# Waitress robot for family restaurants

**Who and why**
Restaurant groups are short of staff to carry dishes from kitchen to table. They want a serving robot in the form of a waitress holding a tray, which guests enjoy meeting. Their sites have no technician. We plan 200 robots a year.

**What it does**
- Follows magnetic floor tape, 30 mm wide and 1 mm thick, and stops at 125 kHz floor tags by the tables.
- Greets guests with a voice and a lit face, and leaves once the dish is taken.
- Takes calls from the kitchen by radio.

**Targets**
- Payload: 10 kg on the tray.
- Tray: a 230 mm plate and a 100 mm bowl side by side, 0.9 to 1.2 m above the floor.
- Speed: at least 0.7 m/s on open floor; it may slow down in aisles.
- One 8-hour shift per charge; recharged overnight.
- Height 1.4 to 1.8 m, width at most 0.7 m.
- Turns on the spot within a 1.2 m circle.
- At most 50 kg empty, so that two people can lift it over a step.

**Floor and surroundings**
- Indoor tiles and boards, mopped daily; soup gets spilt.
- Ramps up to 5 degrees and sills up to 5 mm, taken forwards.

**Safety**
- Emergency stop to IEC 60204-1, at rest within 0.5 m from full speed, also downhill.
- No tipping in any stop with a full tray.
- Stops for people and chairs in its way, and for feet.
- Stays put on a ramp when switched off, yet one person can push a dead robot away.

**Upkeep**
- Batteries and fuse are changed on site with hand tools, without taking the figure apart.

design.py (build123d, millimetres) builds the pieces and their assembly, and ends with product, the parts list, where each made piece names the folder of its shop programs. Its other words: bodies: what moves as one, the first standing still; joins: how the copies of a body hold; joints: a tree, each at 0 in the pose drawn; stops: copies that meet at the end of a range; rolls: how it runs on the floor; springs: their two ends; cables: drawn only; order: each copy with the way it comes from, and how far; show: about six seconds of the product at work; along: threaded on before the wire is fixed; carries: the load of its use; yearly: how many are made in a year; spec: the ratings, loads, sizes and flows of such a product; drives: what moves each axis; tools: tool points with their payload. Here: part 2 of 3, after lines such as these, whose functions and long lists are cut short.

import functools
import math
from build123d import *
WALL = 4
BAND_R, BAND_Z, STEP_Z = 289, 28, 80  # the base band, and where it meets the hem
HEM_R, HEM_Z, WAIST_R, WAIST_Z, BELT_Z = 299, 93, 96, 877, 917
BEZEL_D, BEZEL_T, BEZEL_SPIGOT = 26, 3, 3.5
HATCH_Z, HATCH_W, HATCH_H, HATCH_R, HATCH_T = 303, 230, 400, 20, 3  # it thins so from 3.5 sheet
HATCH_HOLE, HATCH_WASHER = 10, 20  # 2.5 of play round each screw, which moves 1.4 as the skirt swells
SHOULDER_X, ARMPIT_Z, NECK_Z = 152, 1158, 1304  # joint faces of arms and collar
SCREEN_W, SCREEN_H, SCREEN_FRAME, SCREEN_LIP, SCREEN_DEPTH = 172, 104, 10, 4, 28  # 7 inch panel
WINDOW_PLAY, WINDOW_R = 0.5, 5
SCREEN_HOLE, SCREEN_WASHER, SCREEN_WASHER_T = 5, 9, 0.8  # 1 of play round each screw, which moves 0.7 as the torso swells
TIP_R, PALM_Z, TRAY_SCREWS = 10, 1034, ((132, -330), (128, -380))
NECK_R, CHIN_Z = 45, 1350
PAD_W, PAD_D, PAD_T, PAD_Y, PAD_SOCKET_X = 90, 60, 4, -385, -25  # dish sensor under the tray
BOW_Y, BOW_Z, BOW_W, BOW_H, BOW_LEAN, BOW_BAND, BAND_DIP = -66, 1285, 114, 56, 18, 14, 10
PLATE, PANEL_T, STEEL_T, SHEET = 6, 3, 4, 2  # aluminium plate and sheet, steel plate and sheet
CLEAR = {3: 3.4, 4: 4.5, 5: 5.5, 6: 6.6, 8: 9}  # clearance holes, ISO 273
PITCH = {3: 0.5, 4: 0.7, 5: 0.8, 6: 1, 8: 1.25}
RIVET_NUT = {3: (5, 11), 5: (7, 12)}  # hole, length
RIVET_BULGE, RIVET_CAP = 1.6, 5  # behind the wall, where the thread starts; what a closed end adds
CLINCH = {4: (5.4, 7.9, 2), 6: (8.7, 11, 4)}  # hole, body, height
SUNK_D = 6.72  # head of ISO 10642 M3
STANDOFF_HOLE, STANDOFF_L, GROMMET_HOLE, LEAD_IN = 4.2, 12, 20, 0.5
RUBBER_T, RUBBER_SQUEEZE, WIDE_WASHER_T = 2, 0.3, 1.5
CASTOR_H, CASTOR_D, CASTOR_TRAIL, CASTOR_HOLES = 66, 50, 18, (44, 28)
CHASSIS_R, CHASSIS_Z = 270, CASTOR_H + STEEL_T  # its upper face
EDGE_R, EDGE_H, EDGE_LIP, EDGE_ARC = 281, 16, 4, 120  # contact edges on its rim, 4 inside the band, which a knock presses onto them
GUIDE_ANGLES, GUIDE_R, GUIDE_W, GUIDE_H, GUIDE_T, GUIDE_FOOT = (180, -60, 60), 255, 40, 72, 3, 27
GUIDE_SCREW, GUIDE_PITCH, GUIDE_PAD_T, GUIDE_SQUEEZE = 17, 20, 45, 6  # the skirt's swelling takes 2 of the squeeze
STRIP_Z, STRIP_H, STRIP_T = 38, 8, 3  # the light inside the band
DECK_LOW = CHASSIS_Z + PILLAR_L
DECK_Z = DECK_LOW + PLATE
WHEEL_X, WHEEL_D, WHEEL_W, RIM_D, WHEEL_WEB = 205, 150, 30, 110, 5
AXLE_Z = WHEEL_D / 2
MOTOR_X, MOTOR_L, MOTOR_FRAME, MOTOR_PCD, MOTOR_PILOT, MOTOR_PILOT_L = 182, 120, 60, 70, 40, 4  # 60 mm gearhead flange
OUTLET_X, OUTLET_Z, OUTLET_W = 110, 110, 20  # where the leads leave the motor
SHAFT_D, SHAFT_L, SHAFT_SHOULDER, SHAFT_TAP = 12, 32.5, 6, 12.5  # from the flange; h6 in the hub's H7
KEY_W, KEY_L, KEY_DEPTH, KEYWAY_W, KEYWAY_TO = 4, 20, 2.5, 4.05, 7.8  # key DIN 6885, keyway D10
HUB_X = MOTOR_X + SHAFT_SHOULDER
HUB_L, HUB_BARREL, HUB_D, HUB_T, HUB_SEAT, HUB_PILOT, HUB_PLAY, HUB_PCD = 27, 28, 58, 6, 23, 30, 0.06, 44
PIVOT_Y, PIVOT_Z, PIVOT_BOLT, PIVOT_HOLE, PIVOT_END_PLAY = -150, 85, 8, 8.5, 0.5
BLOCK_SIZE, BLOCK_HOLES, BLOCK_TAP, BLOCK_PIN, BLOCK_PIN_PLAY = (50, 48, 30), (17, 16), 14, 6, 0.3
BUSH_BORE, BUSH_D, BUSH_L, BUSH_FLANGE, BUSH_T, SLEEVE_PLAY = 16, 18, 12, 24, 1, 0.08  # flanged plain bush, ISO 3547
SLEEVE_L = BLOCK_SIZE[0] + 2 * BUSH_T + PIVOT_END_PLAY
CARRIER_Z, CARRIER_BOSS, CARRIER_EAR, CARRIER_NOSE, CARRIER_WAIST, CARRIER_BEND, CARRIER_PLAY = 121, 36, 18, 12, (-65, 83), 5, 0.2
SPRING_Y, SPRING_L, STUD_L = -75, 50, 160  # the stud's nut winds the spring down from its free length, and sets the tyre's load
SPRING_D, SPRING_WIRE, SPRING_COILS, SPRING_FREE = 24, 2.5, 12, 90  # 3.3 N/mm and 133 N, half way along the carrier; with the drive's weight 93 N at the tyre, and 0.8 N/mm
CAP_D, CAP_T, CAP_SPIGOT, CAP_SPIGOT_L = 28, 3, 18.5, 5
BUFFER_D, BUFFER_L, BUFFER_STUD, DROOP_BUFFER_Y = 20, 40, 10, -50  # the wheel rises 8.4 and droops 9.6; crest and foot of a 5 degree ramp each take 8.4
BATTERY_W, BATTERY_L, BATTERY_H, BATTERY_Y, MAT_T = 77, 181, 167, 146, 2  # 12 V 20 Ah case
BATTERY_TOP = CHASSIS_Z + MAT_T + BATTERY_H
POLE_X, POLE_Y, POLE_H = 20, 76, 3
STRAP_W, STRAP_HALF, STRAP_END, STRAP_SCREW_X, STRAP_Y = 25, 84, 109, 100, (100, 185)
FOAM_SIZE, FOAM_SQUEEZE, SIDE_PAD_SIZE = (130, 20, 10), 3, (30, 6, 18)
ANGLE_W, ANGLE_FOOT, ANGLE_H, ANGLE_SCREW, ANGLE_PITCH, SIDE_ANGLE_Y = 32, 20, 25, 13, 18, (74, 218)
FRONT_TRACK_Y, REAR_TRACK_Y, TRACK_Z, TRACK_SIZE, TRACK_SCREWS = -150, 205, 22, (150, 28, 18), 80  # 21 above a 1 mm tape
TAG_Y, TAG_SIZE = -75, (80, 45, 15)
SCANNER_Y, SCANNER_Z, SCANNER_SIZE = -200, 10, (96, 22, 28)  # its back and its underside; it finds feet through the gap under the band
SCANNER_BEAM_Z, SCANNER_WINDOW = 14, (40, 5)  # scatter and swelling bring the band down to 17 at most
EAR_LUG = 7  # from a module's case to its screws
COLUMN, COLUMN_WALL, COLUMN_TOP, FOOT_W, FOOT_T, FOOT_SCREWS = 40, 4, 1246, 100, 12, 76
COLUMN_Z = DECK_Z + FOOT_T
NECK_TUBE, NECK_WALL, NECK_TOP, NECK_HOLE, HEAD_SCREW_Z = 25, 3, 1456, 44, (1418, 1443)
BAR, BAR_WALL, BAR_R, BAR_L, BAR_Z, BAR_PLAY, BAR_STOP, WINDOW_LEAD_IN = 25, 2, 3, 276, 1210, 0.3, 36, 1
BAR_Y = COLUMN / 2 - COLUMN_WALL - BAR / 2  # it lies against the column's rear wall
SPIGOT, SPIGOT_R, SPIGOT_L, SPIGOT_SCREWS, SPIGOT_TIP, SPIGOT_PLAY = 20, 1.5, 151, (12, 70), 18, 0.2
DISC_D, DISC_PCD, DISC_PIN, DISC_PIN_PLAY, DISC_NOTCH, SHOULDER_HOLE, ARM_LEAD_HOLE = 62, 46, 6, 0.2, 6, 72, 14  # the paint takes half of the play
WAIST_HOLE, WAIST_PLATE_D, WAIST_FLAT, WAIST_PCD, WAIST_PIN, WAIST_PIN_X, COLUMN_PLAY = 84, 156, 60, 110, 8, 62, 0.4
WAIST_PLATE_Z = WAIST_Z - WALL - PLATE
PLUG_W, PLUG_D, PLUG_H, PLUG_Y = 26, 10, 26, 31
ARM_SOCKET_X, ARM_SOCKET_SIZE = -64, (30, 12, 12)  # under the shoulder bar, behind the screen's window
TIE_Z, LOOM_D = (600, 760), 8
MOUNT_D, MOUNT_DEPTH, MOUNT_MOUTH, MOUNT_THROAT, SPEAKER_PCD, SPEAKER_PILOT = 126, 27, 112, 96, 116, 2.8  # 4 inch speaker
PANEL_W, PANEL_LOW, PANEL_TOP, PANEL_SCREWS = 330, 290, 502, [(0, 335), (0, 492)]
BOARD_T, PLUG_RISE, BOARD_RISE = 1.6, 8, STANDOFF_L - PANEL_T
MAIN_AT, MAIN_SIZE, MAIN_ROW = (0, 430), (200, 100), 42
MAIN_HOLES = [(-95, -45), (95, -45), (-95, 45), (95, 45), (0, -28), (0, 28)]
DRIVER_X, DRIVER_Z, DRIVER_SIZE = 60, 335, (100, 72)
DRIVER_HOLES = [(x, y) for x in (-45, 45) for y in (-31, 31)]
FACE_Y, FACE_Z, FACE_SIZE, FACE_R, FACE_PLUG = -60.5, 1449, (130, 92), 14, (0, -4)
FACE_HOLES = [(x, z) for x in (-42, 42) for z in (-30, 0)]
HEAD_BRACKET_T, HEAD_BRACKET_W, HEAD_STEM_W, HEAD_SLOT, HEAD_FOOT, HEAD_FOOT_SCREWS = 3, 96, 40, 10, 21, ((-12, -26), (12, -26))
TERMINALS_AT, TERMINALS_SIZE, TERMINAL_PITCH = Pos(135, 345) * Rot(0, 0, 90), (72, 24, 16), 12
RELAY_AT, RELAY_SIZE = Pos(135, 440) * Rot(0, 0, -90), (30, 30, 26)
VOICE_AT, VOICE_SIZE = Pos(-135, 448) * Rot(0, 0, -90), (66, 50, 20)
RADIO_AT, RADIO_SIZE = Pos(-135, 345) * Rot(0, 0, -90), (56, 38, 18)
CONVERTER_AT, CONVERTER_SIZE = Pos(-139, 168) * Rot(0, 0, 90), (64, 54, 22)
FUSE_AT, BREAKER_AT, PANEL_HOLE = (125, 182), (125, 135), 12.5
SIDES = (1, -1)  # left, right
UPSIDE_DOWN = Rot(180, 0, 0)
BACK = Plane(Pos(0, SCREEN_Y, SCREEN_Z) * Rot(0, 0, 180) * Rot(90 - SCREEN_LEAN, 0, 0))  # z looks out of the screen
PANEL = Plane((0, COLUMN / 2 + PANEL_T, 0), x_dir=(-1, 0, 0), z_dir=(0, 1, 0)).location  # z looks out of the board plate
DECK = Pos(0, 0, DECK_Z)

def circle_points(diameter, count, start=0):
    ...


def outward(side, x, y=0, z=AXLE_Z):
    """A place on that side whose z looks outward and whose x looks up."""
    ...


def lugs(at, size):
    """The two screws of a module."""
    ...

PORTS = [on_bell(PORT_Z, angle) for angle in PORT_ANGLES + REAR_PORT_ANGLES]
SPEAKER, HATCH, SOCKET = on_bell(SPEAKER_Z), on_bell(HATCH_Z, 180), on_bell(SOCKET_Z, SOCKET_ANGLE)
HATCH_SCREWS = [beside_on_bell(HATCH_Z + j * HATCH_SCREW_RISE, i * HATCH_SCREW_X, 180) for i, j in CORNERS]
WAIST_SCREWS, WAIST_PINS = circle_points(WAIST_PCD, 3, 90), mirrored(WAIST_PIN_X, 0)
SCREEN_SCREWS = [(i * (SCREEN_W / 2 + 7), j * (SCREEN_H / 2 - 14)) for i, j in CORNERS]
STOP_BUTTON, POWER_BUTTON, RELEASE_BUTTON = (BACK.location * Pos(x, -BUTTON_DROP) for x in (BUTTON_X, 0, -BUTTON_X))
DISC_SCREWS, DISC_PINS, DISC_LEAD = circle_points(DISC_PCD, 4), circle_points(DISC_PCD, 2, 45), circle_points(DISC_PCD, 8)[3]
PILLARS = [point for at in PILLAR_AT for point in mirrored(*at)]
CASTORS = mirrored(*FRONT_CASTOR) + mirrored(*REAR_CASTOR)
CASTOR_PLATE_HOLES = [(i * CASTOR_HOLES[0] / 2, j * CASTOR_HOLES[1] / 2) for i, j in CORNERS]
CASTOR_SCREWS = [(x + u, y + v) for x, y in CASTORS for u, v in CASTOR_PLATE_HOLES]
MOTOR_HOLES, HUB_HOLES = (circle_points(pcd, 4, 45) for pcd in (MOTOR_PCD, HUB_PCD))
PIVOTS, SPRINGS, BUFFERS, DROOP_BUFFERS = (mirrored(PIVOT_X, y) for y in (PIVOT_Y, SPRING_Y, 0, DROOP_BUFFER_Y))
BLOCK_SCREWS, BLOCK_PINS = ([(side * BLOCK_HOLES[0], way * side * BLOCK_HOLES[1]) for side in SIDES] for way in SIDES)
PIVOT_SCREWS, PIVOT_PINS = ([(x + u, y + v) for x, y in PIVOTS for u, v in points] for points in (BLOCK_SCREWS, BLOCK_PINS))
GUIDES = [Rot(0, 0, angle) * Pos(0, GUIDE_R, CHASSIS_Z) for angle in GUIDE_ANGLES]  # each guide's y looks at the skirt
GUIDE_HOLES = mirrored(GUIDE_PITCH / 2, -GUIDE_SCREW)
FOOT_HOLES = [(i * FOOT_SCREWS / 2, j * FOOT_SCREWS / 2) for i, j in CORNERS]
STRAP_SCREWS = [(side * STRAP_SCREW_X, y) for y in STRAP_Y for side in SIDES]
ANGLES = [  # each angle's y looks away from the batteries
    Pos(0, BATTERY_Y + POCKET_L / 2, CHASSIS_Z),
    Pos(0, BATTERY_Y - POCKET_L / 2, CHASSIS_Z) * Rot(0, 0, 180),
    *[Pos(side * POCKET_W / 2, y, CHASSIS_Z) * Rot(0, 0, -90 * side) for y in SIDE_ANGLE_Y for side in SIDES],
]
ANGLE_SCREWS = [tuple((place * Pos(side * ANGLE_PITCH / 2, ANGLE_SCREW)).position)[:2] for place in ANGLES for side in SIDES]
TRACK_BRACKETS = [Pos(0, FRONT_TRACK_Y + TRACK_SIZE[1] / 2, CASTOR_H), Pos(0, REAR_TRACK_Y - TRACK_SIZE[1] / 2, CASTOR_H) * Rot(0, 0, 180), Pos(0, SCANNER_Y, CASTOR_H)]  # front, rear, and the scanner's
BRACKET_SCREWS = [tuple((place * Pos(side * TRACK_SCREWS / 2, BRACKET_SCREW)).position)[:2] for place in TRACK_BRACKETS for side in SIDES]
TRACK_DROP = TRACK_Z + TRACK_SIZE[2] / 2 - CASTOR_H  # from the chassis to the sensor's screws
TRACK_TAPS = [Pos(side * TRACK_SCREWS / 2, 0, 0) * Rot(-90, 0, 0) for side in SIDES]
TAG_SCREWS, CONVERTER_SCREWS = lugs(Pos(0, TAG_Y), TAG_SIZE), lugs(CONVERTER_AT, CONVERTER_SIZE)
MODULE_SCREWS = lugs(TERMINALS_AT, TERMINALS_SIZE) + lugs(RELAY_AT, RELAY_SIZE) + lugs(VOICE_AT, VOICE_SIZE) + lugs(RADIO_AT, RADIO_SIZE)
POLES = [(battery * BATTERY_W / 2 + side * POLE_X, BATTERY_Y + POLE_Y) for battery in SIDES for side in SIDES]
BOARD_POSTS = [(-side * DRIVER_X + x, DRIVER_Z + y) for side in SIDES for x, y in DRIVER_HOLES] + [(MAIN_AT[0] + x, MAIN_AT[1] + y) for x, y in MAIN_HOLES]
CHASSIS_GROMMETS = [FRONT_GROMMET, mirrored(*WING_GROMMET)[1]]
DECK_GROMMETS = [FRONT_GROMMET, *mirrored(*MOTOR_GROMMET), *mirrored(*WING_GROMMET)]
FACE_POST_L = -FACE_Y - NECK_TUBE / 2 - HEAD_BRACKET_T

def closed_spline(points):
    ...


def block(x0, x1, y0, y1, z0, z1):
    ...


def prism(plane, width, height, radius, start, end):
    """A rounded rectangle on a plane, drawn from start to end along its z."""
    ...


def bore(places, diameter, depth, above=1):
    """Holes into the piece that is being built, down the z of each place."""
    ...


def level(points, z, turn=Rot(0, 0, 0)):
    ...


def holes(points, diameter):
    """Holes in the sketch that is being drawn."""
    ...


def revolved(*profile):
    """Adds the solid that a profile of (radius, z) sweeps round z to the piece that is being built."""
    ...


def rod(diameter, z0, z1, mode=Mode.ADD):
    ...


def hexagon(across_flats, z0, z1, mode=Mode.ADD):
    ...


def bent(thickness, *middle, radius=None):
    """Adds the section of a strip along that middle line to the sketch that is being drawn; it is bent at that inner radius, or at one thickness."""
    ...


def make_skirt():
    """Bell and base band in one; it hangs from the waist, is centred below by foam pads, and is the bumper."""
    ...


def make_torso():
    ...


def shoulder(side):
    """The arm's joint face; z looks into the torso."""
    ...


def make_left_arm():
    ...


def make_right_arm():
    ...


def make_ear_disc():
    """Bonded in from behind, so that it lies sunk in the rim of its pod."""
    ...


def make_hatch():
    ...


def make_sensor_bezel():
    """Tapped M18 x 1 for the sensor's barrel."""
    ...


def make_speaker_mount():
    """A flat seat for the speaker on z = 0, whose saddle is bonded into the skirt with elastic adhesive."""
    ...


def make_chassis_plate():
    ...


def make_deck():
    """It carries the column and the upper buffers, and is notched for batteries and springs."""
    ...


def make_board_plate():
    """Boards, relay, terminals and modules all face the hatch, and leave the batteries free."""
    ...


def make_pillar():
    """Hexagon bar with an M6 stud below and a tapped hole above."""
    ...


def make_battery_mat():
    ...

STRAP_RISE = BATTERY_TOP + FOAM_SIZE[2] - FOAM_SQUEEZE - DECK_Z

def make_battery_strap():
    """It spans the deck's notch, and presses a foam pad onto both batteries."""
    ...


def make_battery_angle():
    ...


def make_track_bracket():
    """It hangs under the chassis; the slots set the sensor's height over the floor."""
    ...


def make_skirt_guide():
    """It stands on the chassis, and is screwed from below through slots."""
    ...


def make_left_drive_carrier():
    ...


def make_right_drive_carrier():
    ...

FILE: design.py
BLOCK_BORE = outward(1, BLOCK_SIZE[0] / 2, 0, PIVOT_Z - CHASSIS_Z)


def make_pivot_block():
    """Two pins set it square on the chassis, so that the wheels run parallel. It fits either way round, and on either side."""
    with BuildPart() as pivot:
        Box(*BLOCK_SIZE, align=(Align.CENTER, Align.CENTER, Align.MIN))
        bore([BLOCK_BORE], BUSH_D, BLOCK_SIZE[0])
        bore(level(BLOCK_SCREWS, 0, UPSIDE_DOWN), 6, BLOCK_TAP)
        bore(level(BLOCK_SCREWS, 0, UPSIDE_DOWN), 6 - PITCH[6], BLOCK_TAP + 1.5 * PITCH[6])
        bore(level(BLOCK_PINS, 0, UPSIDE_DOWN), BLOCK_PIN, BLOCK_SIZE[2])
    return pivot.part


SLEEVE_R = (BUSH_BORE - SLEEVE_PLAY) / 2
SLEEVE_PROFILE = [(SLEEVE_R - LEAD_IN, SLEEVE_L), (SLEEVE_R, SLEEVE_L - LEAD_IN), (SLEEVE_R, LEAD_IN), (SLEEVE_R - LEAD_IN, 0)]


def make_pivot_sleeve():
    """The bolt clamps it in the carrier's fork, and it turns in the block's bushes."""
    with BuildPart() as sleeve:
        revolved(*SLEEVE_PROFILE, (PIVOT_HOLE / 2, 0), (PIVOT_HOLE / 2, SLEEVE_L))
    return sleeve.part


CAP_PROFILE = [(CAP_SPIGOT / 2 - 1, -CAP_SPIGOT_L), (CAP_SPIGOT / 2, 1 - CAP_SPIGOT_L), (CAP_SPIGOT / 2, 0), (CAP_D / 2, 0), (CAP_D / 2, CAP_T)]


def make_spring_cap():
    with BuildPart() as cap:
        revolved(*CAP_PROFILE, (PIVOT_HOLE / 2, CAP_T), (PIVOT_HOLE / 2, -CAP_SPIGOT_L))
    return cap.part


HUB_PROFILE = [
    (HUB_BARREL / 2 - 1, 0), (HUB_BARREL / 2, 1), (HUB_BARREL / 2, HUB_SEAT - HUB_T), (HUB_D / 2, HUB_SEAT - HUB_T), (HUB_D / 2, HUB_SEAT),
    ((HUB_PILOT - HUB_PLAY) / 2, HUB_SEAT), ((HUB_PILOT - HUB_PLAY) / 2, HUB_L - 1), ((HUB_PILOT - HUB_PLAY) / 2 - 1, HUB_L),
]


def make_hub():
    """It is keyed to the gearhead's shaft, and drawn against its shoulder by a screw in the end."""
    radius = SHAFT_D / 2
    with BuildPart() as hub:
        revolved(*HUB_PROFILE, (radius + LEAD_IN, HUB_L), (radius, HUB_L - LEAD_IN), (radius, LEAD_IN), (radius + LEAD_IN, 0))
        add(block(0, KEYWAY_TO, -KEYWAY_W / 2, KEYWAY_W / 2, 0, HUB_L), mode=Mode.SUBTRACT)
        bore(level(HUB_HOLES, HUB_SEAT), 5, HUB_T)
    return hub.part


def make_spring():
    """The room that its coils take as fitted"""
    with BuildPart() as spring:
        rod(SPRING_D, 0, SPRING_L)
        rod(SPRING_D - 2 * SPRING_WIRE, 0, SPRING_L, Mode.SUBTRACT)
    return spring.part


# ================================================================ skeleton, all
def make_column_foot():
    """The column stands on it, with a fillet weld of 4 all round. It is thick, so that it stays flat and the whole seam carries when the robot sways."""
    with BuildPart() as foot:
        with BuildSketch():
            RectangleRounded(FOOT_W, FOOT_W, 10)
            holes(FOOT_HOLES, CLEAR[6])
            holes([(0, 0)], GROMMET_HOLE)  # vent
        extrude(amount=FOOT_T)
    return foot.part


def square_tube(size, wall, length, radius=0):
    """Adds a tube up z to the piece that is being built."""
    for width, corner, mode in ((size, radius, Mode.ADD), (size - 2 * wall, max(radius - wall, 0), Mode.SUBTRACT)):
        add(prism(Plane.XY, width, width, corner, 0, length) if corner else block(-width / 2, width / 2, -width / 2, width / 2, 0, length), mode=mode)


COLUMN_L = COLUMN_TOP - COLUMN_Z
COLUMN_HOLES = [Pos(side * SPIGOT_SCREWS[0], COLUMN / 2, BAR_Z - COLUMN_Z) * Rot(-90, 0, 0) for side in SIDES]
COLUMN_WINDOW = Plane((0, BAR_Y - BAR_PLAY / 2, BAR_Z - COLUMN_Z), x_dir=(0, 1, 0), z_dir=(1, 0, 0))
PANEL_NUTS = [Pos(0, 0, -COLUMN_Z) * PANEL * Pos(x, y, -PANEL_T) for x, y in PANEL_SCREWS]


def make_column():
    window = prism(COLUMN_WINDOW, BAR + BAR_PLAY, BAR + BAR_PLAY, BAR_R, -COLUMN, COLUMN)  # the shoulder bar passes through, from the left
    with BuildPart() as column:
        square_tube(COLUMN, COLUMN_WALL, COLUMN_L)
        add(window, mode=Mode.SUBTRACT)
        chamfer(column.faces().sort_by(Axis.X)[-1].inner_wires()[0].edges(), WINDOW_LEAD_IN)
        bore(COLUMN_HOLES, CLEAR[6], COLUMN_WALL)
        bore(PANEL_NUTS, RIVET_NUT[5][0], COLUMN_WALL)
    return column.part


def make_column_cap():
    with BuildPart() as cap:
        with BuildSketch():
            RectangleRounded(COLUMN - 2, COLUMN - 2, 2)
            holes([(0, 0)], 16)  # vent
        extrude(amount=PLATE)
    return cap.part


NECK_FOOT = COLUMN_TOP + PLATE
NECK_TUBE_HOLES = [Pos(0, -NECK_TUBE / 2, z - NECK_FOOT) * Rot(90, 0, 0) for z in HEAD_SCREW_Z]


def make_neck_tube():
    with BuildPart() as tube:
        square_tube(NECK_TUBE, NECK_WALL, NECK_TOP - NECK_FOOT)
        bore(NECK_TUBE_HOLES, RIVET_NUT[5][0], NECK_WALL)
    return tube.part


BAR_HOLES = [Pos(0, BAR / 2, BAR_L / 2 + side * x) * Rot(-90, 0, 0) for side in SIDES for x in SPIGOT_SCREWS]


def make_shoulder_bar():
    with BuildPart() as bar:
        square_tube(BAR, BAR_WALL, BAR_L, BAR_R)
        bore(BAR_HOLES, CLEAR[6], BAR_WALL)
    return bar.part


def make_bar_stop():
    """Welded round the shoulder bar; when it meets the column, the screws' holes are in line."""
    with BuildPart() as stop:
        with BuildSketch():
            RectangleRounded(BAR_STOP, BAR_STOP, 4)
            RectangleRounded(BAR + BAR_PLAY, BAR + BAR_PLAY, BAR_R, mode=Mode.SUBTRACT)
        extrude(amount=SHEET)
    return stop.part


SPIGOT_HOLES = [Pos(0, SPIGOT / 2, SHOULDER_X - x) * Rot(-90, 0, 0) for x in SPIGOT_SCREWS]
SPIGOT_CONE = [(SPIGOT_TIP / 2, SPIGOT_L), (SPIGOT_TIP / 2 + 6, SPIGOT_L - 6)]


def make_arm_spigot():
    """It slides into the shoulder bar on its coned tip, and two screws draw it against the bar's rear wall."""
    bar = prism(Plane.XY, SPIGOT, SPIGOT, SPIGOT_R, 0, SPIGOT_L)
    with BuildPart() as spigot:
        revolved((0, 0), (0, SPIGOT_L), *SPIGOT_CONE, (SPIGOT_CONE[1][0], 0))
        add(bar, mode=Mode.INTERSECT)
        bore(SPIGOT_HOLES, 6, SPIGOT)
    return spigot.part


def make_shoulder_disc():
    """Its square hole clocks it on the spigot, and its two pins clock the arm. The lead is laid into the notch."""
    with BuildPart() as disc:
        with BuildSketch():
            Circle(DISC_D / 2)
            RectangleRounded(SPIGOT + SPIGOT_PLAY, SPIGOT + SPIGOT_PLAY, SPIGOT_R, mode=Mode.SUBTRACT)
            holes(DISC_SCREWS, CLEAR[5])
            holes(DISC_PINS, DISC_PIN)
            SlotCenterPoint(tuple(1.5 * v for v in DISC_LEAD), DISC_LEAD, DISC_NOTCH, mode=Mode.SUBTRACT)
        extrude(amount=PLATE)
    return disc.part


def make_waist_plate():
    """Welded round the column: the skirt hangs on it, the torso stands on the skirt, and the loom's plug sits in it."""
    with BuildPart() as waist:
        with BuildSketch():
            Circle(WAIST_PLATE_D / 2)
            split(bisect_by=Plane.XZ.offset(WAIST_FLAT), keep=Keep.BOTTOM)  # the speaker passes here
            RectangleRounded(COLUMN + COLUMN_PLAY, COLUMN + COLUMN_PLAY, COLUMN_PLAY, mode=Mode.SUBTRACT)
            with Locations((0, PLUG_Y)):
                Rectangle(PLUG_W, PLUG_D, mode=Mode.SUBTRACT)
            holes(WAIST_SCREWS, CLINCH[6][0])
            holes(WAIST_PINS, WAIST_PIN)
        extrude(amount=PLATE)
    return waist.part


HEAD_FLOOR = CHIN_Z + WALL
BRACKET_FRONT = Plane.XZ.offset(NECK_TUBE / 2 + HEAD_BRACKET_T)
FACE_POST_TAPS = [BRACKET_FRONT.location * Pos(x, FACE_Z + z) for x, z in FACE_HOLES]
CHIN_NUTS = level(HEAD_FOOT_SCREWS, HEAD_FLOOR + HEAD_BRACKET_T)


def make_head_bracket():
    """It ties the head's floor to the neck tube, and carries the face board. Drawn where it stands."""
    y, foot, low = -(NECK_TUBE + HEAD_BRACKET_T) / 2, HEAD_FLOOR + HEAD_BRACKET_T / 2, FACE_Z + FACE_HOLES[0][1] - 12
    with BuildPart() as bracket:
        with BuildSketch(Plane.YZ):
            bent(HEAD_BRACKET_T, (y, low), (y, foot), (-NECK_TUBE / 2 - HEAD_FOOT, foot))
        extrude(amount=HEAD_STEM_W / 2, both=True)
        with BuildSketch(BRACKET_FRONT):
            with Locations((0, (low + NECK_TOP) / 2)):
                RectangleRounded(HEAD_BRACKET_W, NECK_TOP - low, 6)
            with Locations(*[(0, z) for z in HEAD_SCREW_Z]):  # slots set the gap at the collar
                SlotCenterToCenter(HEAD_SLOT, CLEAR[5], rotation=90, mode=Mode.SUBTRACT)
        extrude(amount=-HEAD_BRACKET_T)
        bore(FACE_POST_TAPS, 3, HEAD_BRACKET_T)
        bore(CHIN_NUTS, CLINCH[4][0], HEAD_BRACKET_T)
    return bracket.part


# ================================================================ boards, bare
def bare_board(size, radius, screws):
    with BuildPart() as board:
        with BuildSketch():
            RectangleRounded(*size, radius)
            holes(screws, 3.2)
        extrude(amount=BOARD_T)
    return board.part


def make_main_board():
    return bare_board(MAIN_SIZE, 3, MAIN_HOLES)


def make_driver_board():
    return bare_board(DRIVER_SIZE, 3, DRIVER_HOLES)


def make_face_board():
    return bare_board(FACE_SIZE, FACE_R, FACE_HOLES)


# ================================================================ standard parts, to their sizes
def make_cap_screw(d, length):
    """ISO 4762."""
    head, key = {5: (8.5, 4), 6: (10, 5), 8: (13, 6)}[d]
    with BuildPart() as screw:
        rod(d, -length, 0)
        rod(head, 0, d)
        hexagon(key, 0.45 * d, d, Mode.SUBTRACT)
    return screw.part


def domed_screw(d, length, head, high, key):
    with BuildPart() as screw:
        with BuildSketch(Plane.XZ):
            with BuildLine():
                Polyline((0.28 * head, high), (0, high), (0, -length), (d / 2, -length), (d / 2, 0), (head / 2, 0), (head / 2, 0.15 * high))
                RadiusArc((0.28 * head, high), (head / 2, 0.15 * high), 0.6 * head)
            make_face()
        revolve(axis=Axis.Z)
        hexagon(key, 0.35 * high, high, Mode.SUBTRACT)
    return screw.part


def make_button_screw(d, length):
    """ISO 7380."""
    return domed_screw(d, length, *{4: (7.6, 2.2, 2.5), 5: (9.5, 2.75, 3), 6: (10.5, 3.3, 4)}[d])


def make_pan_screw(d, length):
    """ISO 7045 and tapping screws."""
    return domed_screw(d, length, *{3: (5.6, 2.4, 2), 3.5: (6.6, 2.9, 2.5)}[d])


def make_sunk_screw(length):
    """M3 with the head of ISO 10642; the sealing ring under its head is left off"""
    with BuildPart() as screw:
        revolved((0, 0), (SUNK_D / 2, 0), (1.5, 1.5 - SUNK_D / 2), (1.5, -length), (0, -length))
        hexagon(2, -1.1, 0, Mode.SUBTRACT)
    return screw.part


def make_dowel(d, length):
    """ISO 2338."""
    with BuildPart() as pin:
        rod(d, 0, length)
        chamfer(pin.edges().filter_by(GeomType.CIRCLE), d / 10)
    return pin.part


def make_nut(d, across_flats, high, collar=0):
    """A hexagon nut; a lock nut has a collar for its nylon insert."""
    with BuildPart() as nut:
        hexagon(across_flats, 0, high)
        if collar:
            rod(0.94 * across_flats, high, high + collar)
        rod(d, 0, high + collar, Mode.SUBTRACT)
    return nut.part


def make_ring(inside, outside, thickness):
    """A washer or a sleeve."""
    with BuildPart() as ring:
        rod(outside, 0, thickness)
        rod(inside, 0, thickness, Mode.SUBTRACT)
    return ring.part


def make_rivet_nut(d, wall=WALL, cap=0):
    """As set, with its bulge behind the wall; the thin flush head on z = 0 is left off"""
    hole, length = RIVET_NUT[d]
    with BuildPart() as nut:
        rod(hole, -length - cap, -0.1)
        rod(hole + 2.5, -wall - RIVET_BULGE, -wall - 0.1)
        rod(d, -length - max(cap - 1, 0), 0, Mode.SUBTRACT)
        rod(d + 0.2, -wall - RIVET_BULGE, 0, Mode.SUBTRACT)
    return nut.part


def make_clinch_nut(d):
    hole, body, high = CLINCH[d]
    with BuildPart() as nut:
        rod(body, 0, high)
        rod(hole, -0.9, 0)
        rod(d, -0.9, high, Mode.SUBTRACT)
    return nut.part


def make_face_post():
    with BuildPart() as post:
        hexagon(5.5, 0, FACE_POST_L)
        rod(3, -6, 0)
        rod(3, FACE_POST_L - 8, FACE_POST_L, Mode.SUBTRACT)
    return post.part


def make_spring_stud():
    """ISO 4017, M8."""
    with BuildPart() as bolt:
        rod(8, -STUD_L, 0)
        hexagon(13, 0, 5.3)
    return bolt.part


def make_bush():
    """Its flange stands on z = 0."""
    with BuildPart() as bush:
        rod(BUSH_D, BUSH_T - BUSH_L, 0)
        chamfer(bush.edges().group_by(Axis.Z)[0], LEAD_IN)
        rod(BUSH_FLANGE, 0, BUSH_T)
        rod(BUSH_BORE, BUSH_T - BUSH_L, BUSH_T, Mode.SUBTRACT)
    return bush.part


def make_buffer():
    with BuildPart() as buffer:
        rod(BUFFER_D, -BUFFER_L, 0)
        rod(6, 0, BUFFER_STUD)
    return buffer.part


def make_lead_grommet(hole, length, lip=0):
    """Split, so that it goes round a lead whose plugs are on. Its flange stands on z = 0, and its lip springs out behind the wall."""
    with BuildPart() as grommet:
        rod(hole + RUBBER_SQUEEZE, -length, 0)
        rod(hole + 2, 0, 1)
        if lip:
            rod(hole + 2 * lip, -length - lip, -length)
        rod(3.4, -length - lip, 1, Mode.SUBTRACT)
    return grommet.part


def make_grommet(panel):
    radius = GROMMET_HOLE / 2
    with BuildPart() as grommet:
        revolved((radius - 1.5, 1.5), (radius + 1.5, 1.5), (radius + 1.5, 0), (radius, 0), (radius, -panel), (radius + 1.5, -panel), (radius + 1.5, -panel - 1.5), (radius - 1.5, -panel - 1.5))
    return grommet.part


def make_cable_tie():
    half, loom = COLUMN / 2, COLUMN / 2 + LOOM_D
    with BuildPart() as tie:
        with BuildSketch():
            Polygon((-half, -half), (half, -half), (half, half), (LOOM_D / 4, loom + 1), (-LOOM_D / 4, loom + 1), (-half, half), align=None)
            offset(amount=1.2)
            Polygon((-half, -half), (half, -half), (half, half), (LOOM_D / 4, loom + 1), (-LOOM_D / 4, loom + 1), (-half, half), align=None, mode=Mode.SUBTRACT)
        extrude(amount=4.8)
    return tie.part


# ================================================================ bought units
def make_gear_motor():
    """Flange on z = 0, then the planetary gearhead, the flat brushless motor with the outlet of its leads, and the brake."""
    with BuildPart() as motor:
        with BuildSketch():
            RectangleRounded(MOTOR_FRAME, MOTOR_FRAME, 4)
        extrude(amount=-12)
        rod(MOTOR_FRAME - 2, -52, -12)
        with BuildSketch(Plane.XY.offset(-52)):
            RectangleRounded(MOTOR_FRAME, MOTOR_FRAME, 10)
        extrude(amount=-36)
        rod(MOTOR_FRAME - 4, -MOTOR_L, -88)  # brake
        with Locations((OUTLET_Z - AXLE_Z, 0, OUTLET_X - MOTOR_X)):
            Box(2 * (OUTLET_Z - AXLE_Z) - MOTOR_FRAME, OUTLET_W, OUTLET_W)
        rod(MOTOR_PILOT, 0, MOTOR_PILOT_L)
        chamfer(motor.edges().group_by(Axis.Z)[-1], LEAD_IN)
        rod(SHAFT_D + 0.1, -20, MOTOR_PILOT_L, Mode.SUBTRACT)
        bore(level(MOTOR_HOLES, 0), 5, 12)
    return motor.part


def make_gear_motor_shaft():
    with BuildPart() as shaft:
        rod(SHAFT_D, -19.9, SHAFT_L)
        chamfer(shaft.edges().group_by(Axis.Z)[-1], LEAD_IN)
        rod(SHAFT_D + 5, MOTOR_PILOT_L + 0.2, SHAFT_SHOULDER)
        add(block(0, SHAFT_D / 2 + KEY_W - KEY_DEPTH, -KEY_W / 2, KEY_W / 2, SHAFT_L - KEY_L - 3, SHAFT_L - 3))
        rod(5, SHAFT_L - SHAFT_TAP, SHAFT_L, Mode.SUBTRACT)
    return shaft.part


WEB_Z = HUB_X + HUB_SEAT - WHEEL_X  # from the middle of the tyre


def make_wheel_rim():
    rim, half = RIM_D / 2, WHEEL_W / 2
    with BuildPart() as wheel:
        revolved((HUB_PILOT / 2, WEB_Z), (rim - 4, WEB_Z), (rim - 3, -half), (rim, -half), (rim, half), (rim - 3, half), (rim - 4, WEB_Z + WHEEL_WEB), (HUB_PILOT / 2, WEB_Z + WHEEL_WEB))
        bore(level(HUB_HOLES, half), CLEAR[5], WHEEL_W)
        bore(level(circle_points(80, 8), half), 14, WHEEL_W)
    return wheel.part


def make_tyre():
    with BuildPart() as tyre:
        rod(WHEEL_D, -WHEEL_W / 2, WHEEL_W / 2)
        fillet(tyre.edges().filter_by(GeomType.CIRCLE), 6)
        rod(RIM_D, -WHEEL_W / 2, WHEEL_W / 2, Mode.SUBTRACT)
    return tyre.part


def make_castor_plate():
    with BuildPart() as plate:
        with BuildSketch(Plane.XY.offset(CASTOR_H)):
            RectangleRounded(CASTOR_HOLES[0] + 14, CASTOR_HOLES[1] + 14, 6)
            holes(CASTOR_PLATE_HOLES, CLEAR[5])
        extrude(amount=-2)
        rod(10, CASTOR_H - 9, CASTOR_H - 2)  # king pin
        rod(18, CASTOR_H - 10, CASTOR_H - 8.1)
    return plate.part


def make_castor_fork():
    axle = (CASTOR_TRAIL, CASTOR_D / 2)
    with BuildPart() as fork:
        rod(36, CASTOR_H - 8, CASTOR_H - 2.1)  # ball race
        rod(10.1, CASTOR_H - 8, CASTOR_H, Mode.SUBTRACT)
        for x in (-12.5, 10.5):
            with BuildSketch(Plane.YZ.offset(x)) as leg:
                Polygon((-12, CASTOR_H - 7), (axle[0] - 4, axle[1] - 8), (axle[0] + 12, axle[1] - 6), (12, CASTOR_H - 7), align=None)
                fillet(leg.vertices().sort_by(Axis.Y)[:2], 6)
            extrude(amount=2)
        with Locations(Pos(0, *axle) * Rot(0, 90, 0)):
            Cylinder(3, 29)
    return fork.part


def make_castor_wheel():
    with BuildPart() as wheel:
        rod(CASTOR_D, -10.3, 10.3)
        fillet(wheel.edges().filter_by(GeomType.CIRCLE), 4)
        rod(6.1, -11, 11, Mode.SUBTRACT)
    return wheel.part


def make_contact_edge():
    """Its channel grips the chassis's rim, whose middle is z = 0. Drawn at the front."""
    with BuildPart() as edge:
        with BuildSketch(Plane.XZ.rotated((0, 0, -90 - EDGE_ARC / 2))) as section:
            with Locations((EDGE_R, 0)):
                Rectangle(EDGE_R - CHASSIS_R + EDGE_LIP, EDGE_H, align=(Align.MAX, Align.CENTER))
            fillet(section.vertices().group_by(Axis.X)[-1], 5)
            Rectangle(2 * CHASSIS_R, STEEL_T, mode=Mode.SUBTRACT)
        revolve(axis=Axis.Z, revolution_arc=EDGE_ARC)
    return edge.part


def make_battery():
    with BuildPart() as battery:
        with BuildSketch():
            RectangleRounded(BATTERY_W, BATTERY_L, 4)
        extrude(amount=BATTERY_H)
        fillet(battery.edges().group_by(Axis.Z)[-1], 2)
        with Locations(*[(side * POLE_X, POLE_Y, BATTERY_H) for side in SIDES]):  # M5 poles
            Cylinder(6, 2 * POLE_H)
    return battery.part


def make_pole_boot():
    with BuildPart() as boot:
        revolved((5.7, 0), (8, 0), (8, 6), (6, 8), (2.2, 8), (2.2, POLE_H), (5.7, POLE_H))
    return boot.part


def make_strap_pad():
    with BuildPart() as pad:
        Box(*FOAM_SIZE, align=(Align.CENTER, Align.CENTER, Align.MAX))
    return pad.part


def make_side_pad():
    """Drawn where it sticks to its angle."""
    with BuildPart() as pad:
        with Locations((0, 0, ANGLE_H - 1)):
            Box(*SIDE_PAD_SIZE, align=(Align.CENTER, Align.MAX, Align.MAX))
    return pad.part


def make_guide_pad():
    """Drawn where it sticks to its guide, as the skirt squeezes it but with a flat face"""
    with BuildPart() as pad:
        with Locations((0, 0, GUIDE_H - 1)):
            Box(GUIDE_W, GUIDE_PAD_T - GUIDE_SQUEEZE, GUIDE_W, align=(Align.CENTER, Align.MIN, Align.MAX))
    return pad.part


def module(size, sockets=(), socket=(10, 6)):
    """A case with two screw lugs, and sockets or terminals on its lid."""
    with BuildPart() as case:
        with BuildSketch():
            RectangleRounded(size[0], size[1], 3)
        extrude(amount=size[2])
        with BuildSketch():
            SlotCenterToCenter(size[0] + 2 * EAR_LUG, 12)
            holes(lugs(Pos(0, 0), size), CLEAR[4])
        extrude(amount=SHEET)
        with Locations(*[(x, y, size[2]) for x, y in sockets]):
            Box(*socket, SOCKET_H, align=(Align.CENTER, Align.CENTER, Align.MIN))
    return case.part


TERMINAL_WAYS = [((k - 2.5) * TERMINAL_PITCH, y) for y in (6, -6) for k in range(6)]  # inner row, outer row; minus, motor plus and battery plus, two ways each
RELAY_BLADES = [(9, 0), (-9, 0), (0, -9)]  # contact in, contact out, and the coil's two blades as one
MODULE_SOCKETS, TAG_SOCKET, SOCKET_H = [(0, 12), (0, -12)], (28, 12), 4


def make_converter():
    return module(CONVERTER_SIZE, MODULE_SOCKETS[:1], (16, 8))


def make_voice_module():
    return module(VOICE_SIZE, MODULE_SOCKETS)


def make_radio_module():
    with BuildPart() as radio:
        add(module(RADIO_SIZE, MODULE_SOCKETS[:1]))
        with Locations((-18, -8, RADIO_SIZE[2])):  # aerial
            Cylinder(4, 50, align=(Align.CENTER, Align.CENTER, Align.MIN))
    return radio.part


def make_tag_reader():
    return module(TAG_SIZE, [TAG_SOCKET])


def make_terminal_block():
    return module(TERMINALS_SIZE, TERMINAL_WAYS, (7, 7))


def make_motor_relay():
    return module(RELAY_SIZE, RELAY_BLADES, (6, 6))


TAB_DROP, TAB_PITCH = 52, 8  # blade terminals under the deck


def make_fuse_holder():
    with BuildPart() as holder:
        rod(17, 0, 3)
        rod(14, 3, 16)  # cap
        rod(12, 8 - TAB_DROP, 0)
        with Locations(*[(0, side * TAB_PITCH / 2, 4 - TAB_DROP) for side in SIDES]):
            Box(6.3, 0.8, 8)
    return holder.part


def make_circuit_breaker():
    with BuildPart() as breaker:
        add(block(-8, 8, -15, 15, 8 - TAB_DROP, -PLATE))
        rod(12, -PLATE, 7)
        rod(7, 7, 15)  # reset button
        with Locations(*[(0, side * TAB_PITCH, 4 - TAB_DROP) for side in SIDES]):
            Box(6.3, 0.8, 8)
    return breaker.part


def make_track_sensor():
    """Its screw face lies on y = 0."""
    with BuildPart() as sensor:
        Box(*TRACK_SIZE, align=(Align.CENTER, Align.MAX, Align.CENTER))
        fillet(sensor.edges().filter_by(Axis.X), 2)
        bore(TRACK_TAPS, 4, 9)
    return sensor.part

def make_foot_scanner():
    """Its screw face lies on y = 0, and its screws at z = 0."""
    floor = -CASTOR_H - TRACK_DROP
    with BuildPart() as scanner:
        with Locations((0, 0, floor + SCANNER_Z)):
            Box(*SCANNER_SIZE, align=(Align.CENTER, Align.MAX, Align.MIN))
        fillet(scanner.edges().filter_by(Axis.Z).group_by(Axis.Y)[0], 8)
        bore(TRACK_TAPS, 4, 9)
        with Locations((0, -SCANNER_SIZE[1], floor + SCANNER_BEAM_Z)):  # window
            Box(SCANNER_WINDOW[0], 1, SCANNER_WINDOW[1], mode=Mode.SUBTRACT)
    return scanner.part


SENSOR_L, SOCKET_L, STOP_L, POWER_L, SPEAKER_DEPTH = 40, 24, 42, 30, 42  # behind their panels


def make_obstacle_sensor():
    with BuildPart() as sensor:
        rod(18, 8 - SENSOR_L, BEZEL_T - 0.5)
        rod(12, -SENSOR_L, 8 - SENSOR_L)
        rod(14, BEZEL_T - 1, BEZEL_T, Mode.SUBTRACT)  # diaphragm
    return sensor.part


def make_charge_socket():
    with BuildPart() as socket:
        rod(25, 0, 2.5)
        rod(18, -SOCKET_L, 0)
        rod(14, -10, 3, Mode.SUBTRACT)
        with Locations(*level(circle_points(7, 3), -6)):
            Cylinder(1.2, 8)
    return socket.part


def make_stop_button():
    with BuildPart() as button:
        rod(38, 14, 24)  # mushroom
        fillet(button.edges().group_by(Axis.Z)[-1], 7)
        rod(29, 0, 8)
        rod(22, 12 - STOP_L, 14)
        add(block(-8, 8, -6, 6, -STOP_L, 12 - STOP_L))  # contact block
    return button.part


def make_push_button():
    with BuildPart() as button:
        rod(22, 0, 2)
        chamfer(button.edges().group_by(Axis.Z)[-1], 1)
        rod(14, 2, 3)
        rod(19, -POWER_L, 0)
    return button.part


def make_touch_screen():
    with BuildPart() as screen:
        with BuildSketch():
            RectangleRounded(SCREEN_W + 2 * SCREEN_FRAME + 6, SCREEN_H + 2 * SCREEN_FRAME - 4, 10)
            holes(SCREEN_SCREWS, SCREEN_HOLE)
        extrude(amount=SCREEN_LIP)
        with BuildSketch():
            RectangleRounded(SCREEN_W, SCREEN_H, WINDOW_R)
        extrude(amount=-SCREEN_DEPTH)
        add(block(-77, 77, -43, 43, 3, 5), mode=Mode.SUBTRACT)  # glass
    return screen.part


def make_speaker():
    """Its rim lies on z = 0, its magnet behind."""
    with BuildPart() as speaker:
        with BuildSketch():
            RectangleRounded(104, 104, 14)
            holes(circle_points(SPEAKER_PCD, 4, 45), 4)
        extrude(amount=-2)
        revolved((0, -2), (48, -2), (24, -24), (30, -24), (30, -SPEAKER_DEPTH), (0, -SPEAKER_DEPTH))
        with Locations((0, 0, -8)):
            Cone(14, 45, 16, mode=Mode.SUBTRACT)
    return speaker.part


def make_waist_plug():
    """Both halves, mated; the flange lies under the waist plate."""
    with BuildPart() as plug:
        Box(PLUG_W, PLUG_D, PLUG_H)
        add(block(-PLUG_W / 2 - 3, PLUG_W / 2 + 3, -PLUG_D / 2, PLUG_D / 2, -2, 0))
        add(block(-PLUG_W / 2 - 0.5, PLUG_W / 2 + 0.5, -3, 3, PLATE, PLATE + 2))  # latches
    return plug.part


def make_arm_socket():
    """Both halves, mated, in their holder."""
    with BuildPart() as socket:
        Box(*ARM_SOCKET_SIZE, align=(Align.CENTER, Align.CENTER, Align.MAX))
        fillet(socket.edges().filter_by(Axis.X).group_by(Axis.Z)[0], 5)
    return socket.part


def make_dish_sensor():
    with BuildPart() as pad:
        with BuildSketch():
            RectangleRounded(PAD_W, PAD_D, 4)
        extrude(amount=-PAD_T)
        with Locations((PAD_SOCKET_X, 0, -PAD_T)):  # M8 socket
            Cylinder(4, SOCKET_H, align=(Align.CENTER, Align.CENTER, Align.MAX))
    return pad.part


def make_bow_tie():
    """Drawn where it sits."""
    place = Pos(0, BOW_Y, BOW_Z) * Rot(-BOW_LEAN, 0, 0)
    wing = ((6, 7, 5, 1), (18, 15, 7, 5), (32, 23, 7, 4), (BOW_W / 2 - 10, BOW_H / 2, 5, 2), (BOW_W / 2, BOW_H / 2 - 1, 2, 0))  # x, half height, thickness, pleat
    with BuildPart() as band:  # it dips toward the knot
        rod(2 * NECK_R + 4, NECK_Z, NECK_Z + 2 * BOW_BAND)
        rod(2 * NECK_R, NECK_Z, NECK_Z + 2 * BOW_BAND, Mode.SUBTRACT)
        split(bisect_by=Plane(Pos(0, 0, NECK_Z + BOW_BAND) * Rot(BAND_DIP, 0, 0)), keep=Keep.BOTTOM)
    with BuildPart() as bow:
        with Locations(place):
            Box(18, 15, 19)  # knot
        fillet(bow.edges(), 4)
        for side in SIDES:
            add(place * Solid.make_loft([
                Wire([closed_spline([Vector(side * x, y, z * high) for y, z in ((0, 1), (-thick, 0.6), (pleat - thick, 0), (-thick, -0.6), (0, -1), (thick / 2, -0.6), (thick / 2, 0), (thick / 2, 0.6))])])
                for x, high, thick, pleat in wing
            ]))
        add(band.part)
        with BuildSketch(Plane.YZ):  # the loop by which the knot hangs
            Polygon((-NECK_R - 1, NECK_Z + 1), (-NECK_R - 1, NECK_Z + 4), (BOW_Y + 3, BOW_Z + 7), (BOW_Y + 3, BOW_Z + 4), align=None)
        extrude(amount=5, both=True)
    return bow.part


# ================================================================ the robot
def both(x, y=0, z=AXLE_Z):
    return [outward(side, x, y, z) for side in SIDES]


def around(places, points, z=0):
    return [place * Pos(x, y, z) for place in places for x, y in points]


def inward(places, depth):
    """The same places, so deep and looking the other way."""
    return [place * Pos(0, 0, -depth) * UPSIDE_DOWN for place in places]


SHOULDERS = [shoulder(side) for side in SIDES]
PALM_SCREWS = [(side * x, y) for side in SIDES for x, y in TRAY_SCREWS]
SPEAKER_SEAT = SPEAKER * Pos(0, 0, -MOUNT_DEPTH)
WAIST_FLOOR, WASHER_T = WAIST_Z + WALL, 1.6
HATCH_SEAT = HATCH_T + RUBBER_T - RUBBER_SQUEEZE

if __name__ == "__main__":
    gear_motor, motor_shaft, hub, hub_washer = make_gear_motor(), make_gear_motor_shaft(), make_hub(), make_ring(5.3, 20, WIDE_WASHER_T)
    rim, tyre, buffer, contact_edge = make_wheel_rim(), make_tyre(), make_buffer(), make_contact_edge()
    pivot_block, pivot_pin, bush, sleeve, pivot_bolt = make_pivot_block(), make_dowel(BLOCK_PIN, 12), make_bush(), make_pivot_sleeve(), make_cap_screw(PIVOT_BOLT, 70)
    spring, spring_cap, stud, stud_nut, m8_nut = make_spring(), make_spring_cap(), make_spring_stud(), make_nut(8, 13, 6.8), make_nut(8, 13, 6.8, 2.4)
    skirt_guide, guide_pad = make_skirt_guide(), make_guide_pad()
    castor_plate, castor_fork, castor_wheel = make_castor_plate(), make_castor_fork(), make_castor_wheel()
    pillar, battery, strap, angle = make_pillar(), make_battery(), make_battery_strap(), make_battery_angle()
    pole_boot, strap_pad, side_pad, push_button = make_pole_boot(), make_strap_pad(), make_side_pad(), make_push_button()
    track_bracket, track_sensor, driver_board = make_track_bracket(), make_track_sensor(), make_driver_board()
    standoff, face_post, tie = make_ring(3, STANDOFF_HOLE, STANDOFF_L), make_face_post(), make_cable_tie()
    chassis_grommet, deck_grommet = make_grommet(STEEL_T), make_grommet(PLATE)
    bezel, obstacle_sensor, port_washer = make_sensor_bezel(), make_obstacle_sensor(), make_ring(18, BEZEL_D, RUBBER_T)
    disc, spigot, ear_disc, hatch_washer = make_shoulder_disc(), make_arm_spigot(), make_ear_disc(), make_ring(5, HATCH_WASHER, RUBBER_T)
    cover_washer, screen_washer = make_ring(5.3, HATCH_WASHER, WIDE_WASHER_T), make_ring(3.2, SCREEN_WASHER, SCREEN_WASHER_T)
    waist_pin, shoulder_pin, waist_washer = make_dowel(WAIST_PIN, 20), make_dowel(DISC_PIN, 2 * PLATE), make_ring(6.4, 18, WASHER_T)
    m3x6, m3x16, tapper, sunk_screw = make_pan_screw(3, 6), make_pan_screw(3, 16), make_pan_screw(3.5, 9.5), make_sunk_screw(16)
    m4x6, m4x8, m4x10, m5x10, m5x16, hatch_screw, m6x16 = (make_button_screw(*size) for size in ((4, 6), (4, 8), (4, 10), (5, 10), (5, 16), (5, 20), (6, 16)))
    m5x12, m5x20, m6x20, m6x25 = (make_cap_screw(*size) for size in ((5, 12), (5, 20), (6, 20), (6, 25)))
    m5_nut, m6_nut, m4_clinch_nut, m6_clinch_nut = make_nut(5, 8, 4.7, 1.5), make_nut(6, 10, 5.2, 1.8), make_clinch_nut(4), make_clinch_nut(6)
    m12_nut, m18_nut, m19_nut = make_nut(12, 15, 3), make_nut(18, 24, 4), make_nut(19, 22, 3)
    m3_rivet_nut, m5_rivet_nut, closed_rivet_nut = make_rivet_nut(3), make_rivet_nut(5), make_rivet_nut(3, cap=RIVET_CAP)
    neck_rivet_nut, column_rivet_nut = make_rivet_nut(5, NECK_WALL), make_rivet_nut(5, COLUMN_WALL)

    assembly = Compound(children=[
        Pos(0, 0, CASTOR_H) * make_chassis_plate(),  # Chassis plate-1
        *[place * chassis_grommet for place in level(CHASSIS_GROMMETS, CHASSIS_Z)],  # Chassis grommet
        *[Pos(0, 0, CASTOR_H + STEEL_T / 2) * Rot(0, 0, turn) * contact_edge for turn in (0, 180)],  # Contact edge
        *[place * castor_plate for place in level(CASTORS, 0)],  # Castor plate
        *[place * castor_fork for place in level(CASTORS, 0)],  # Castor fork
        *[Pos(x, y + CASTOR_TRAIL, CASTOR_D / 2) * Rot(0, 90, 0) * castor_wheel for x, y in CASTORS],  # Castor wheel
        *[place * m5x16 for place in level(CASTOR_SCREWS, CASTOR_H - SHEET, UPSIDE_DOWN)],  # Castor screw
        *[place * m5_nut for place in level(CASTOR_SCREWS, CHASSIS_Z)],  # Castor nut
        *[place * track_bracket for place in TRACK_BRACKETS],  # Track bracket
        *[place * Pos(0, 0, TRACK_DROP) * track_sensor for place in TRACK_BRACKETS[:2]],  # Track sensor
        TRACK_BRACKETS[2] * Pos(0, 0, TRACK_DROP) * make_foot_scanner(),  # Foot scanner-1
        *[place * Pos(side * TRACK_SCREWS / 2, SHEET, TRACK_DROP) * Rot(-90, 0, 0) * m4x8 for place in TRACK_BRACKETS for side in SIDES],  # Track sensor screw
        Pos(0, TAG_Y, CASTOR_H) * UPSIDE_DOWN * make_tag_reader(),  # Tag reader-1
        *[place * m4x6 for place in level(BRACKET_SCREWS + TAG_SCREWS, CASTOR_H - SHEET, UPSIDE_DOWN)],  # Underside screw
        *[place * pillar for place in level(PILLARS, CHASSIS_Z)],  # Pillar
        *[place * m6_nut for place in level(PILLARS, CASTOR_H, UPSIDE_DOWN)],  # Pillar nut
        *[place * skirt_guide for place in GUIDES],  # Skirt guide
        *[place * guide_pad for place in GUIDES],  # Guide pad
        *[place * m5x10 for place in inward(around(GUIDES, GUIDE_HOLES), STEEL_T)],  # Guide screw

        *[place * pivot_block for place in level(PIVOTS, CHASSIS_Z)],  # Pivot block
        *[place * pivot_pin for place in level(PIVOT_PINS, CASTOR_H)],  # Block pin
        *[place * m6x16 for place in level(PIVOT_SCREWS, CASTOR_H, UPSIDE_DOWN)],  # Block screw
        *[place * Rot(0, 0, turn) * BLOCK_BORE * bush for place in level(PIVOTS, CHASSIS_Z) for turn in (0, 180)],  # Pivot bush
        *[place * sleeve for place in both(MOTOR_X - SLEEVE_L, PIVOT_Y, PIVOT_Z)],  # Pivot sleeve
        *[place * pivot_bolt for place in both(MOTOR_X + STEEL_T, PIVOT_Y, PIVOT_Z)],  # Pivot bolt
        *[place * m8_nut for place in inward(both(MOTOR_X, PIVOT_Y, PIVOT_Z), SLEEVE_L + STEEL_T)],  # Pivot nut
        Pos(0, 0, 0) * make_left_drive_carrier(),  # Left drive carrier-1
        Pos(0, 0, 0) * make_right_drive_carrier(),  # Right drive carrier-1
        *[place * stud for place in level(SPRINGS, CASTOR_H, UPSIDE_DOWN)],  # Spring stud
        *[place * stud_nut for place in level(SPRINGS, CHASSIS_Z)],  # Stud nut
        *[place * bush for place in level(SPRINGS, CARRIER_Z - STEEL_T, UPSIDE_DOWN)],  # Seat bush
        *[place * spring for place in level(SPRINGS, CARRIER_Z)],  # Spring
        *[place * spring_cap for place in level(SPRINGS, CARRIER_Z + SPRING_L)],  # Spring cap
        *[place * m8_nut for place in level(SPRINGS, CARRIER_Z + SPRING_L + CAP_T)],  # Preload nut
        *[place * gear_motor for place in both(MOTOR_X)],  # Gear motor
        *[place * motor_shaft for place in both(MOTOR_X)],  # Gear motor shaft
        *[place * m5x12 for place in around(both(MOTOR_X), MOTOR_HOLES, STEEL_T)],  # Motor screw
        *[place * hub for place in both(HUB_X)],  # Hub
        *[place * hub_washer for place in both(HUB_X + HUB_L)],  # Hub washer
        *[place * m5x10 for place in both(HUB_X + HUB_L + WIDE_WASHER_T)],  # Hub screw
        *[place * rim for place in both(WHEEL_X)],  # Wheel rim
        *[place * tyre for place in both(WHEEL_X)],  # Tyre
        *[place * m5x10 for place in around(both(HUB_X), HUB_HOLES, HUB_SEAT + WHEEL_WEB)],  # Wheel screw

        Pos(0, 0, DECK_LOW) * make_deck(),  # Deck-1
        *[place * m6x16 for place in level(PILLARS, DECK_Z)],  # Deck screw
        *[place * buffer for place in level(BUFFERS, DECK_LOW) + level(DROOP_BUFFERS, CHASSIS_Z, UPSIDE_DOWN)],  # Buffer
        *[place * deck_grommet for place in level(DECK_GROMMETS, DECK_Z)],  # Deck grommet
        *[place * m6_clinch_nut for place in level(FOOT_HOLES, DECK_LOW, UPSIDE_DOWN)],  # Foot nut
        DECK * CONVERTER_AT * make_converter(),  # Converter-1
        *[place * m4x8 for place in level(CONVERTER_SCREWS, DECK_Z + SHEET)],  # Converter screw
        Pos(*FUSE_AT, DECK_Z) * make_fuse_holder(),  # Fuse holder-1
        Pos(*BREAKER_AT, DECK_Z) * make_circuit_breaker(),  # Circuit breaker-1
        *[place * m12_nut for place in level([FUSE_AT], DECK_LOW, UPSIDE_DOWN) + level([BREAKER_AT], DECK_Z)],  # Panel nut

        Pos(0, BATTERY_Y, CHASSIS_Z) * make_battery_mat(),  # Battery mat-1
        *[Pos(side * BATTERY_W / 2, BATTERY_Y, CHASSIS_Z + MAT_T) * battery for side in SIDES],  # Battery
        *[place * angle for place in ANGLES],  # Battery angle
        *[place * side_pad for place in ANGLES],  # Side pad
        *[place * m4x6 for place in level(ANGLE_SCREWS, CHASSIS_Z + SHEET)],  # Battery screw
        *[place * pole_boot for place in level(POLES, BATTERY_TOP)],  # Pole boot
        *[Pos(0, y, DECK_Z) * strap for y in STRAP_Y],  # Battery strap
        *[Pos(0, y, DECK_Z + STRAP_RISE) * strap_pad for y in STRAP_Y],  # Strap pad
        *[place * m4x8 for place in level(STRAP_SCREWS, DECK_Z + SHEET)],  # Strap screw

        DECK * make_column_foot(),  # Column foot-1
        Pos(0, 0, COLUMN_Z) * make_column(),  # Column-1
        Pos(0, 0, WAIST_PLATE_Z) * make_waist_plate(),  # Waist plate-1
        Pos(0, 0, COLUMN_TOP) * make_column_cap(),  # Column cap-1
        Pos(0, 0, NECK_FOOT) * make_neck_tube(),  # Neck tube-1
        *[Pos(0, 0, NECK_FOOT) * place * neck_rivet_nut for place in NECK_TUBE_HOLES],  # Neck rivet nut
        *[Pos(0, 0, COLUMN_Z) * place * column_rivet_nut for place in PANEL_NUTS],  # Column rivet nut
        *[place * m6_clinch_nut for place in level(WAIST_SCREWS, WAIST_PLATE_Z, UPSIDE_DOWN)],  # Waist nut
        *[place * waist_pin for place in level(WAIST_PINS, WAIST_PLATE_Z)],  # Waist pin
        Pos(0, PLUG_Y, WAIST_PLATE_Z) * make_waist_plug(),  # Waist plug-1
        *[place * m6x25 for place in level(FOOT_HOLES, COLUMN_Z)],  # Foot screw
        *[Pos(0, 0, z) * tie for z in TIE_Z],  # Cable tie

        PANEL * Pos(0, 0, -PANEL_T) * make_board_plate(),  # Board plate-1
        *[place * m5x16 for place in around([PANEL], PANEL_SCREWS)],  # Plate screw
        *[place * standoff for place in around([PANEL], BOARD_POSTS, -PANEL_T)],  # Standoff
        *[place * m4_clinch_nut for place in inward(around([PANEL], MODULE_SCREWS), PANEL_T) + CHIN_NUTS],  # Clinch nut
        *[PANEL * Pos(-side * DRIVER_X, DRIVER_Z, BOARD_RISE) * driver_board for side in SIDES],  # Driver board
        PANEL * Pos(*MAIN_AT, BOARD_RISE) * make_main_board(),  # Main board-1
        *[place * m3x6 for place in around([PANEL], BOARD_POSTS, BOARD_RISE + BOARD_T)],  # Board screw
        PANEL * TERMINALS_AT * make_terminal_block(),  # Terminal block-1
        PANEL * RELAY_AT * make_motor_relay(),  # Motor relay-1
        PANEL * VOICE_AT * make_voice_module(),  # Voice module-1
        PANEL * RADIO_AT * make_radio_module(),  # Radio module-1
        *[place * m4x8 for place in around([PANEL], MODULE_SCREWS, SHEET)],  # Module screw

        Pos(0, 0, 0) * make_skirt(),  # Skirt-1
        Pos(0, 0, STRIP_Z) * make_ring(2 * (BAND_R - WALL - STRIP_T), 2 * (BAND_R - WALL), STRIP_H),  # Light strip-1
        *[place * bezel for place in PORTS],  # Sensor bezel
        *[place * obstacle_sensor for place in PORTS],  # Obstacle sensor
        SOCKET * make_charge_socket(),  # Charge socket-1
        *[place * port_washer for place in inward([*PORTS, SOCKET], WALL)],  # Port washer
        *[place * m18_nut for place in inward([*PORTS, SOCKET], WALL + RUBBER_T - RUBBER_SQUEEZE)],  # Port nut
        SPEAKER_SEAT * make_speaker_mount(),  # Speaker mount-1
        SPEAKER_SEAT * make_speaker(),  # Speaker-1
        *[place * tapper for place in inward(around([SPEAKER_SEAT], circle_points(SPEAKER_PCD, 4, 45)), SHEET)],  # Speaker screw
        HATCH * make_hatch(),  # Hatch-1
        *[place * m5_rivet_nut for place in HATCH_SCREWS],  # Hatch rivet nut
        *[place * Pos(0, 0, HATCH_T) * hatch_washer for place in HATCH_SCREWS],  # Hatch washer
        *[place * Pos(0, 0, HATCH_SEAT) * cover_washer for place in HATCH_SCREWS],  # Cover washer
        *[place * Pos(0, 0, HATCH_SEAT + WIDE_WASHER_T) * hatch_screw for place in HATCH_SCREWS],  # Hatch screw

        Pos(0, 0, 0) * make_torso(),  # Torso-1
        *[place * waist_washer for place in level(WAIST_SCREWS, WAIST_FLOOR)],  # Waist washer
        *[place * m6x20 for place in level(WAIST_SCREWS, WAIST_FLOOR + WASHER_T)],  # Waist screw
        STOP_BUTTON * make_stop_button(),  # Stop button-1
        inward([STOP_BUTTON], WALL)[0] * make_nut(22, 26, 4),  # Stop button nut-1
        POWER_BUTTON * push_button,  # Power button-1
        RELEASE_BUTTON * push_button,  # Release button-1
        *[place * m19_nut for place in inward([POWER_BUTTON, RELEASE_BUTTON], WALL)],  # Button nut
        BACK.location * make_touch_screen(),  # Touch screen-1
        *[place * m3_rivet_nut for place in around([BACK.location], SCREEN_SCREWS)],  # Screen rivet nut
        *[place * screen_washer for place in around([BACK.location], SCREEN_SCREWS, SCREEN_LIP)],  # Screen washer
        *[place * m3x16 for place in around([BACK.location], SCREEN_SCREWS, SCREEN_LIP + SCREEN_WASHER_T)],  # Screen screw
        outward(-1, -BAR_L / 2, BAR_Y, BAR_Z) * make_shoulder_bar(),  # Shoulder bar-1
        outward(1, COLUMN / 2, BAR_Y, BAR_Z) * make_bar_stop(),  # Bar stop-1
        Pos(ARM_SOCKET_X, BAR_Y, BAR_Z - BAR / 2) * make_arm_socket(),  # Arm socket-1
        *[Pos(side * x, y, BAR_Z) * Rot(-90, 0, 0) * m6x20 for side in SIDES for x, y in zip(SPIGOT_SCREWS, (COLUMN / 2, BAR_Y + BAR / 2))],  # Spigot screw

        Pos(0, 0, 0) * make_left_arm(),  # Left arm-1
        Pos(0, 0, 0) * make_right_arm(),  # Right arm-1
        *[place * m5_rivet_nut for place in around(SHOULDERS, DISC_SCREWS)],  # Shoulder rivet nut
        *[place * disc for place in SHOULDERS],  # Shoulder disc
        *[place * spigot for place in SHOULDERS],  # Arm spigot
        *[place * shoulder_pin for place in around(SHOULDERS, DISC_PINS, -PLATE)],  # Shoulder pin
        *[place * m5x20 for place in around(SHOULDERS, DISC_SCREWS, PLATE)],  # Shoulder screw
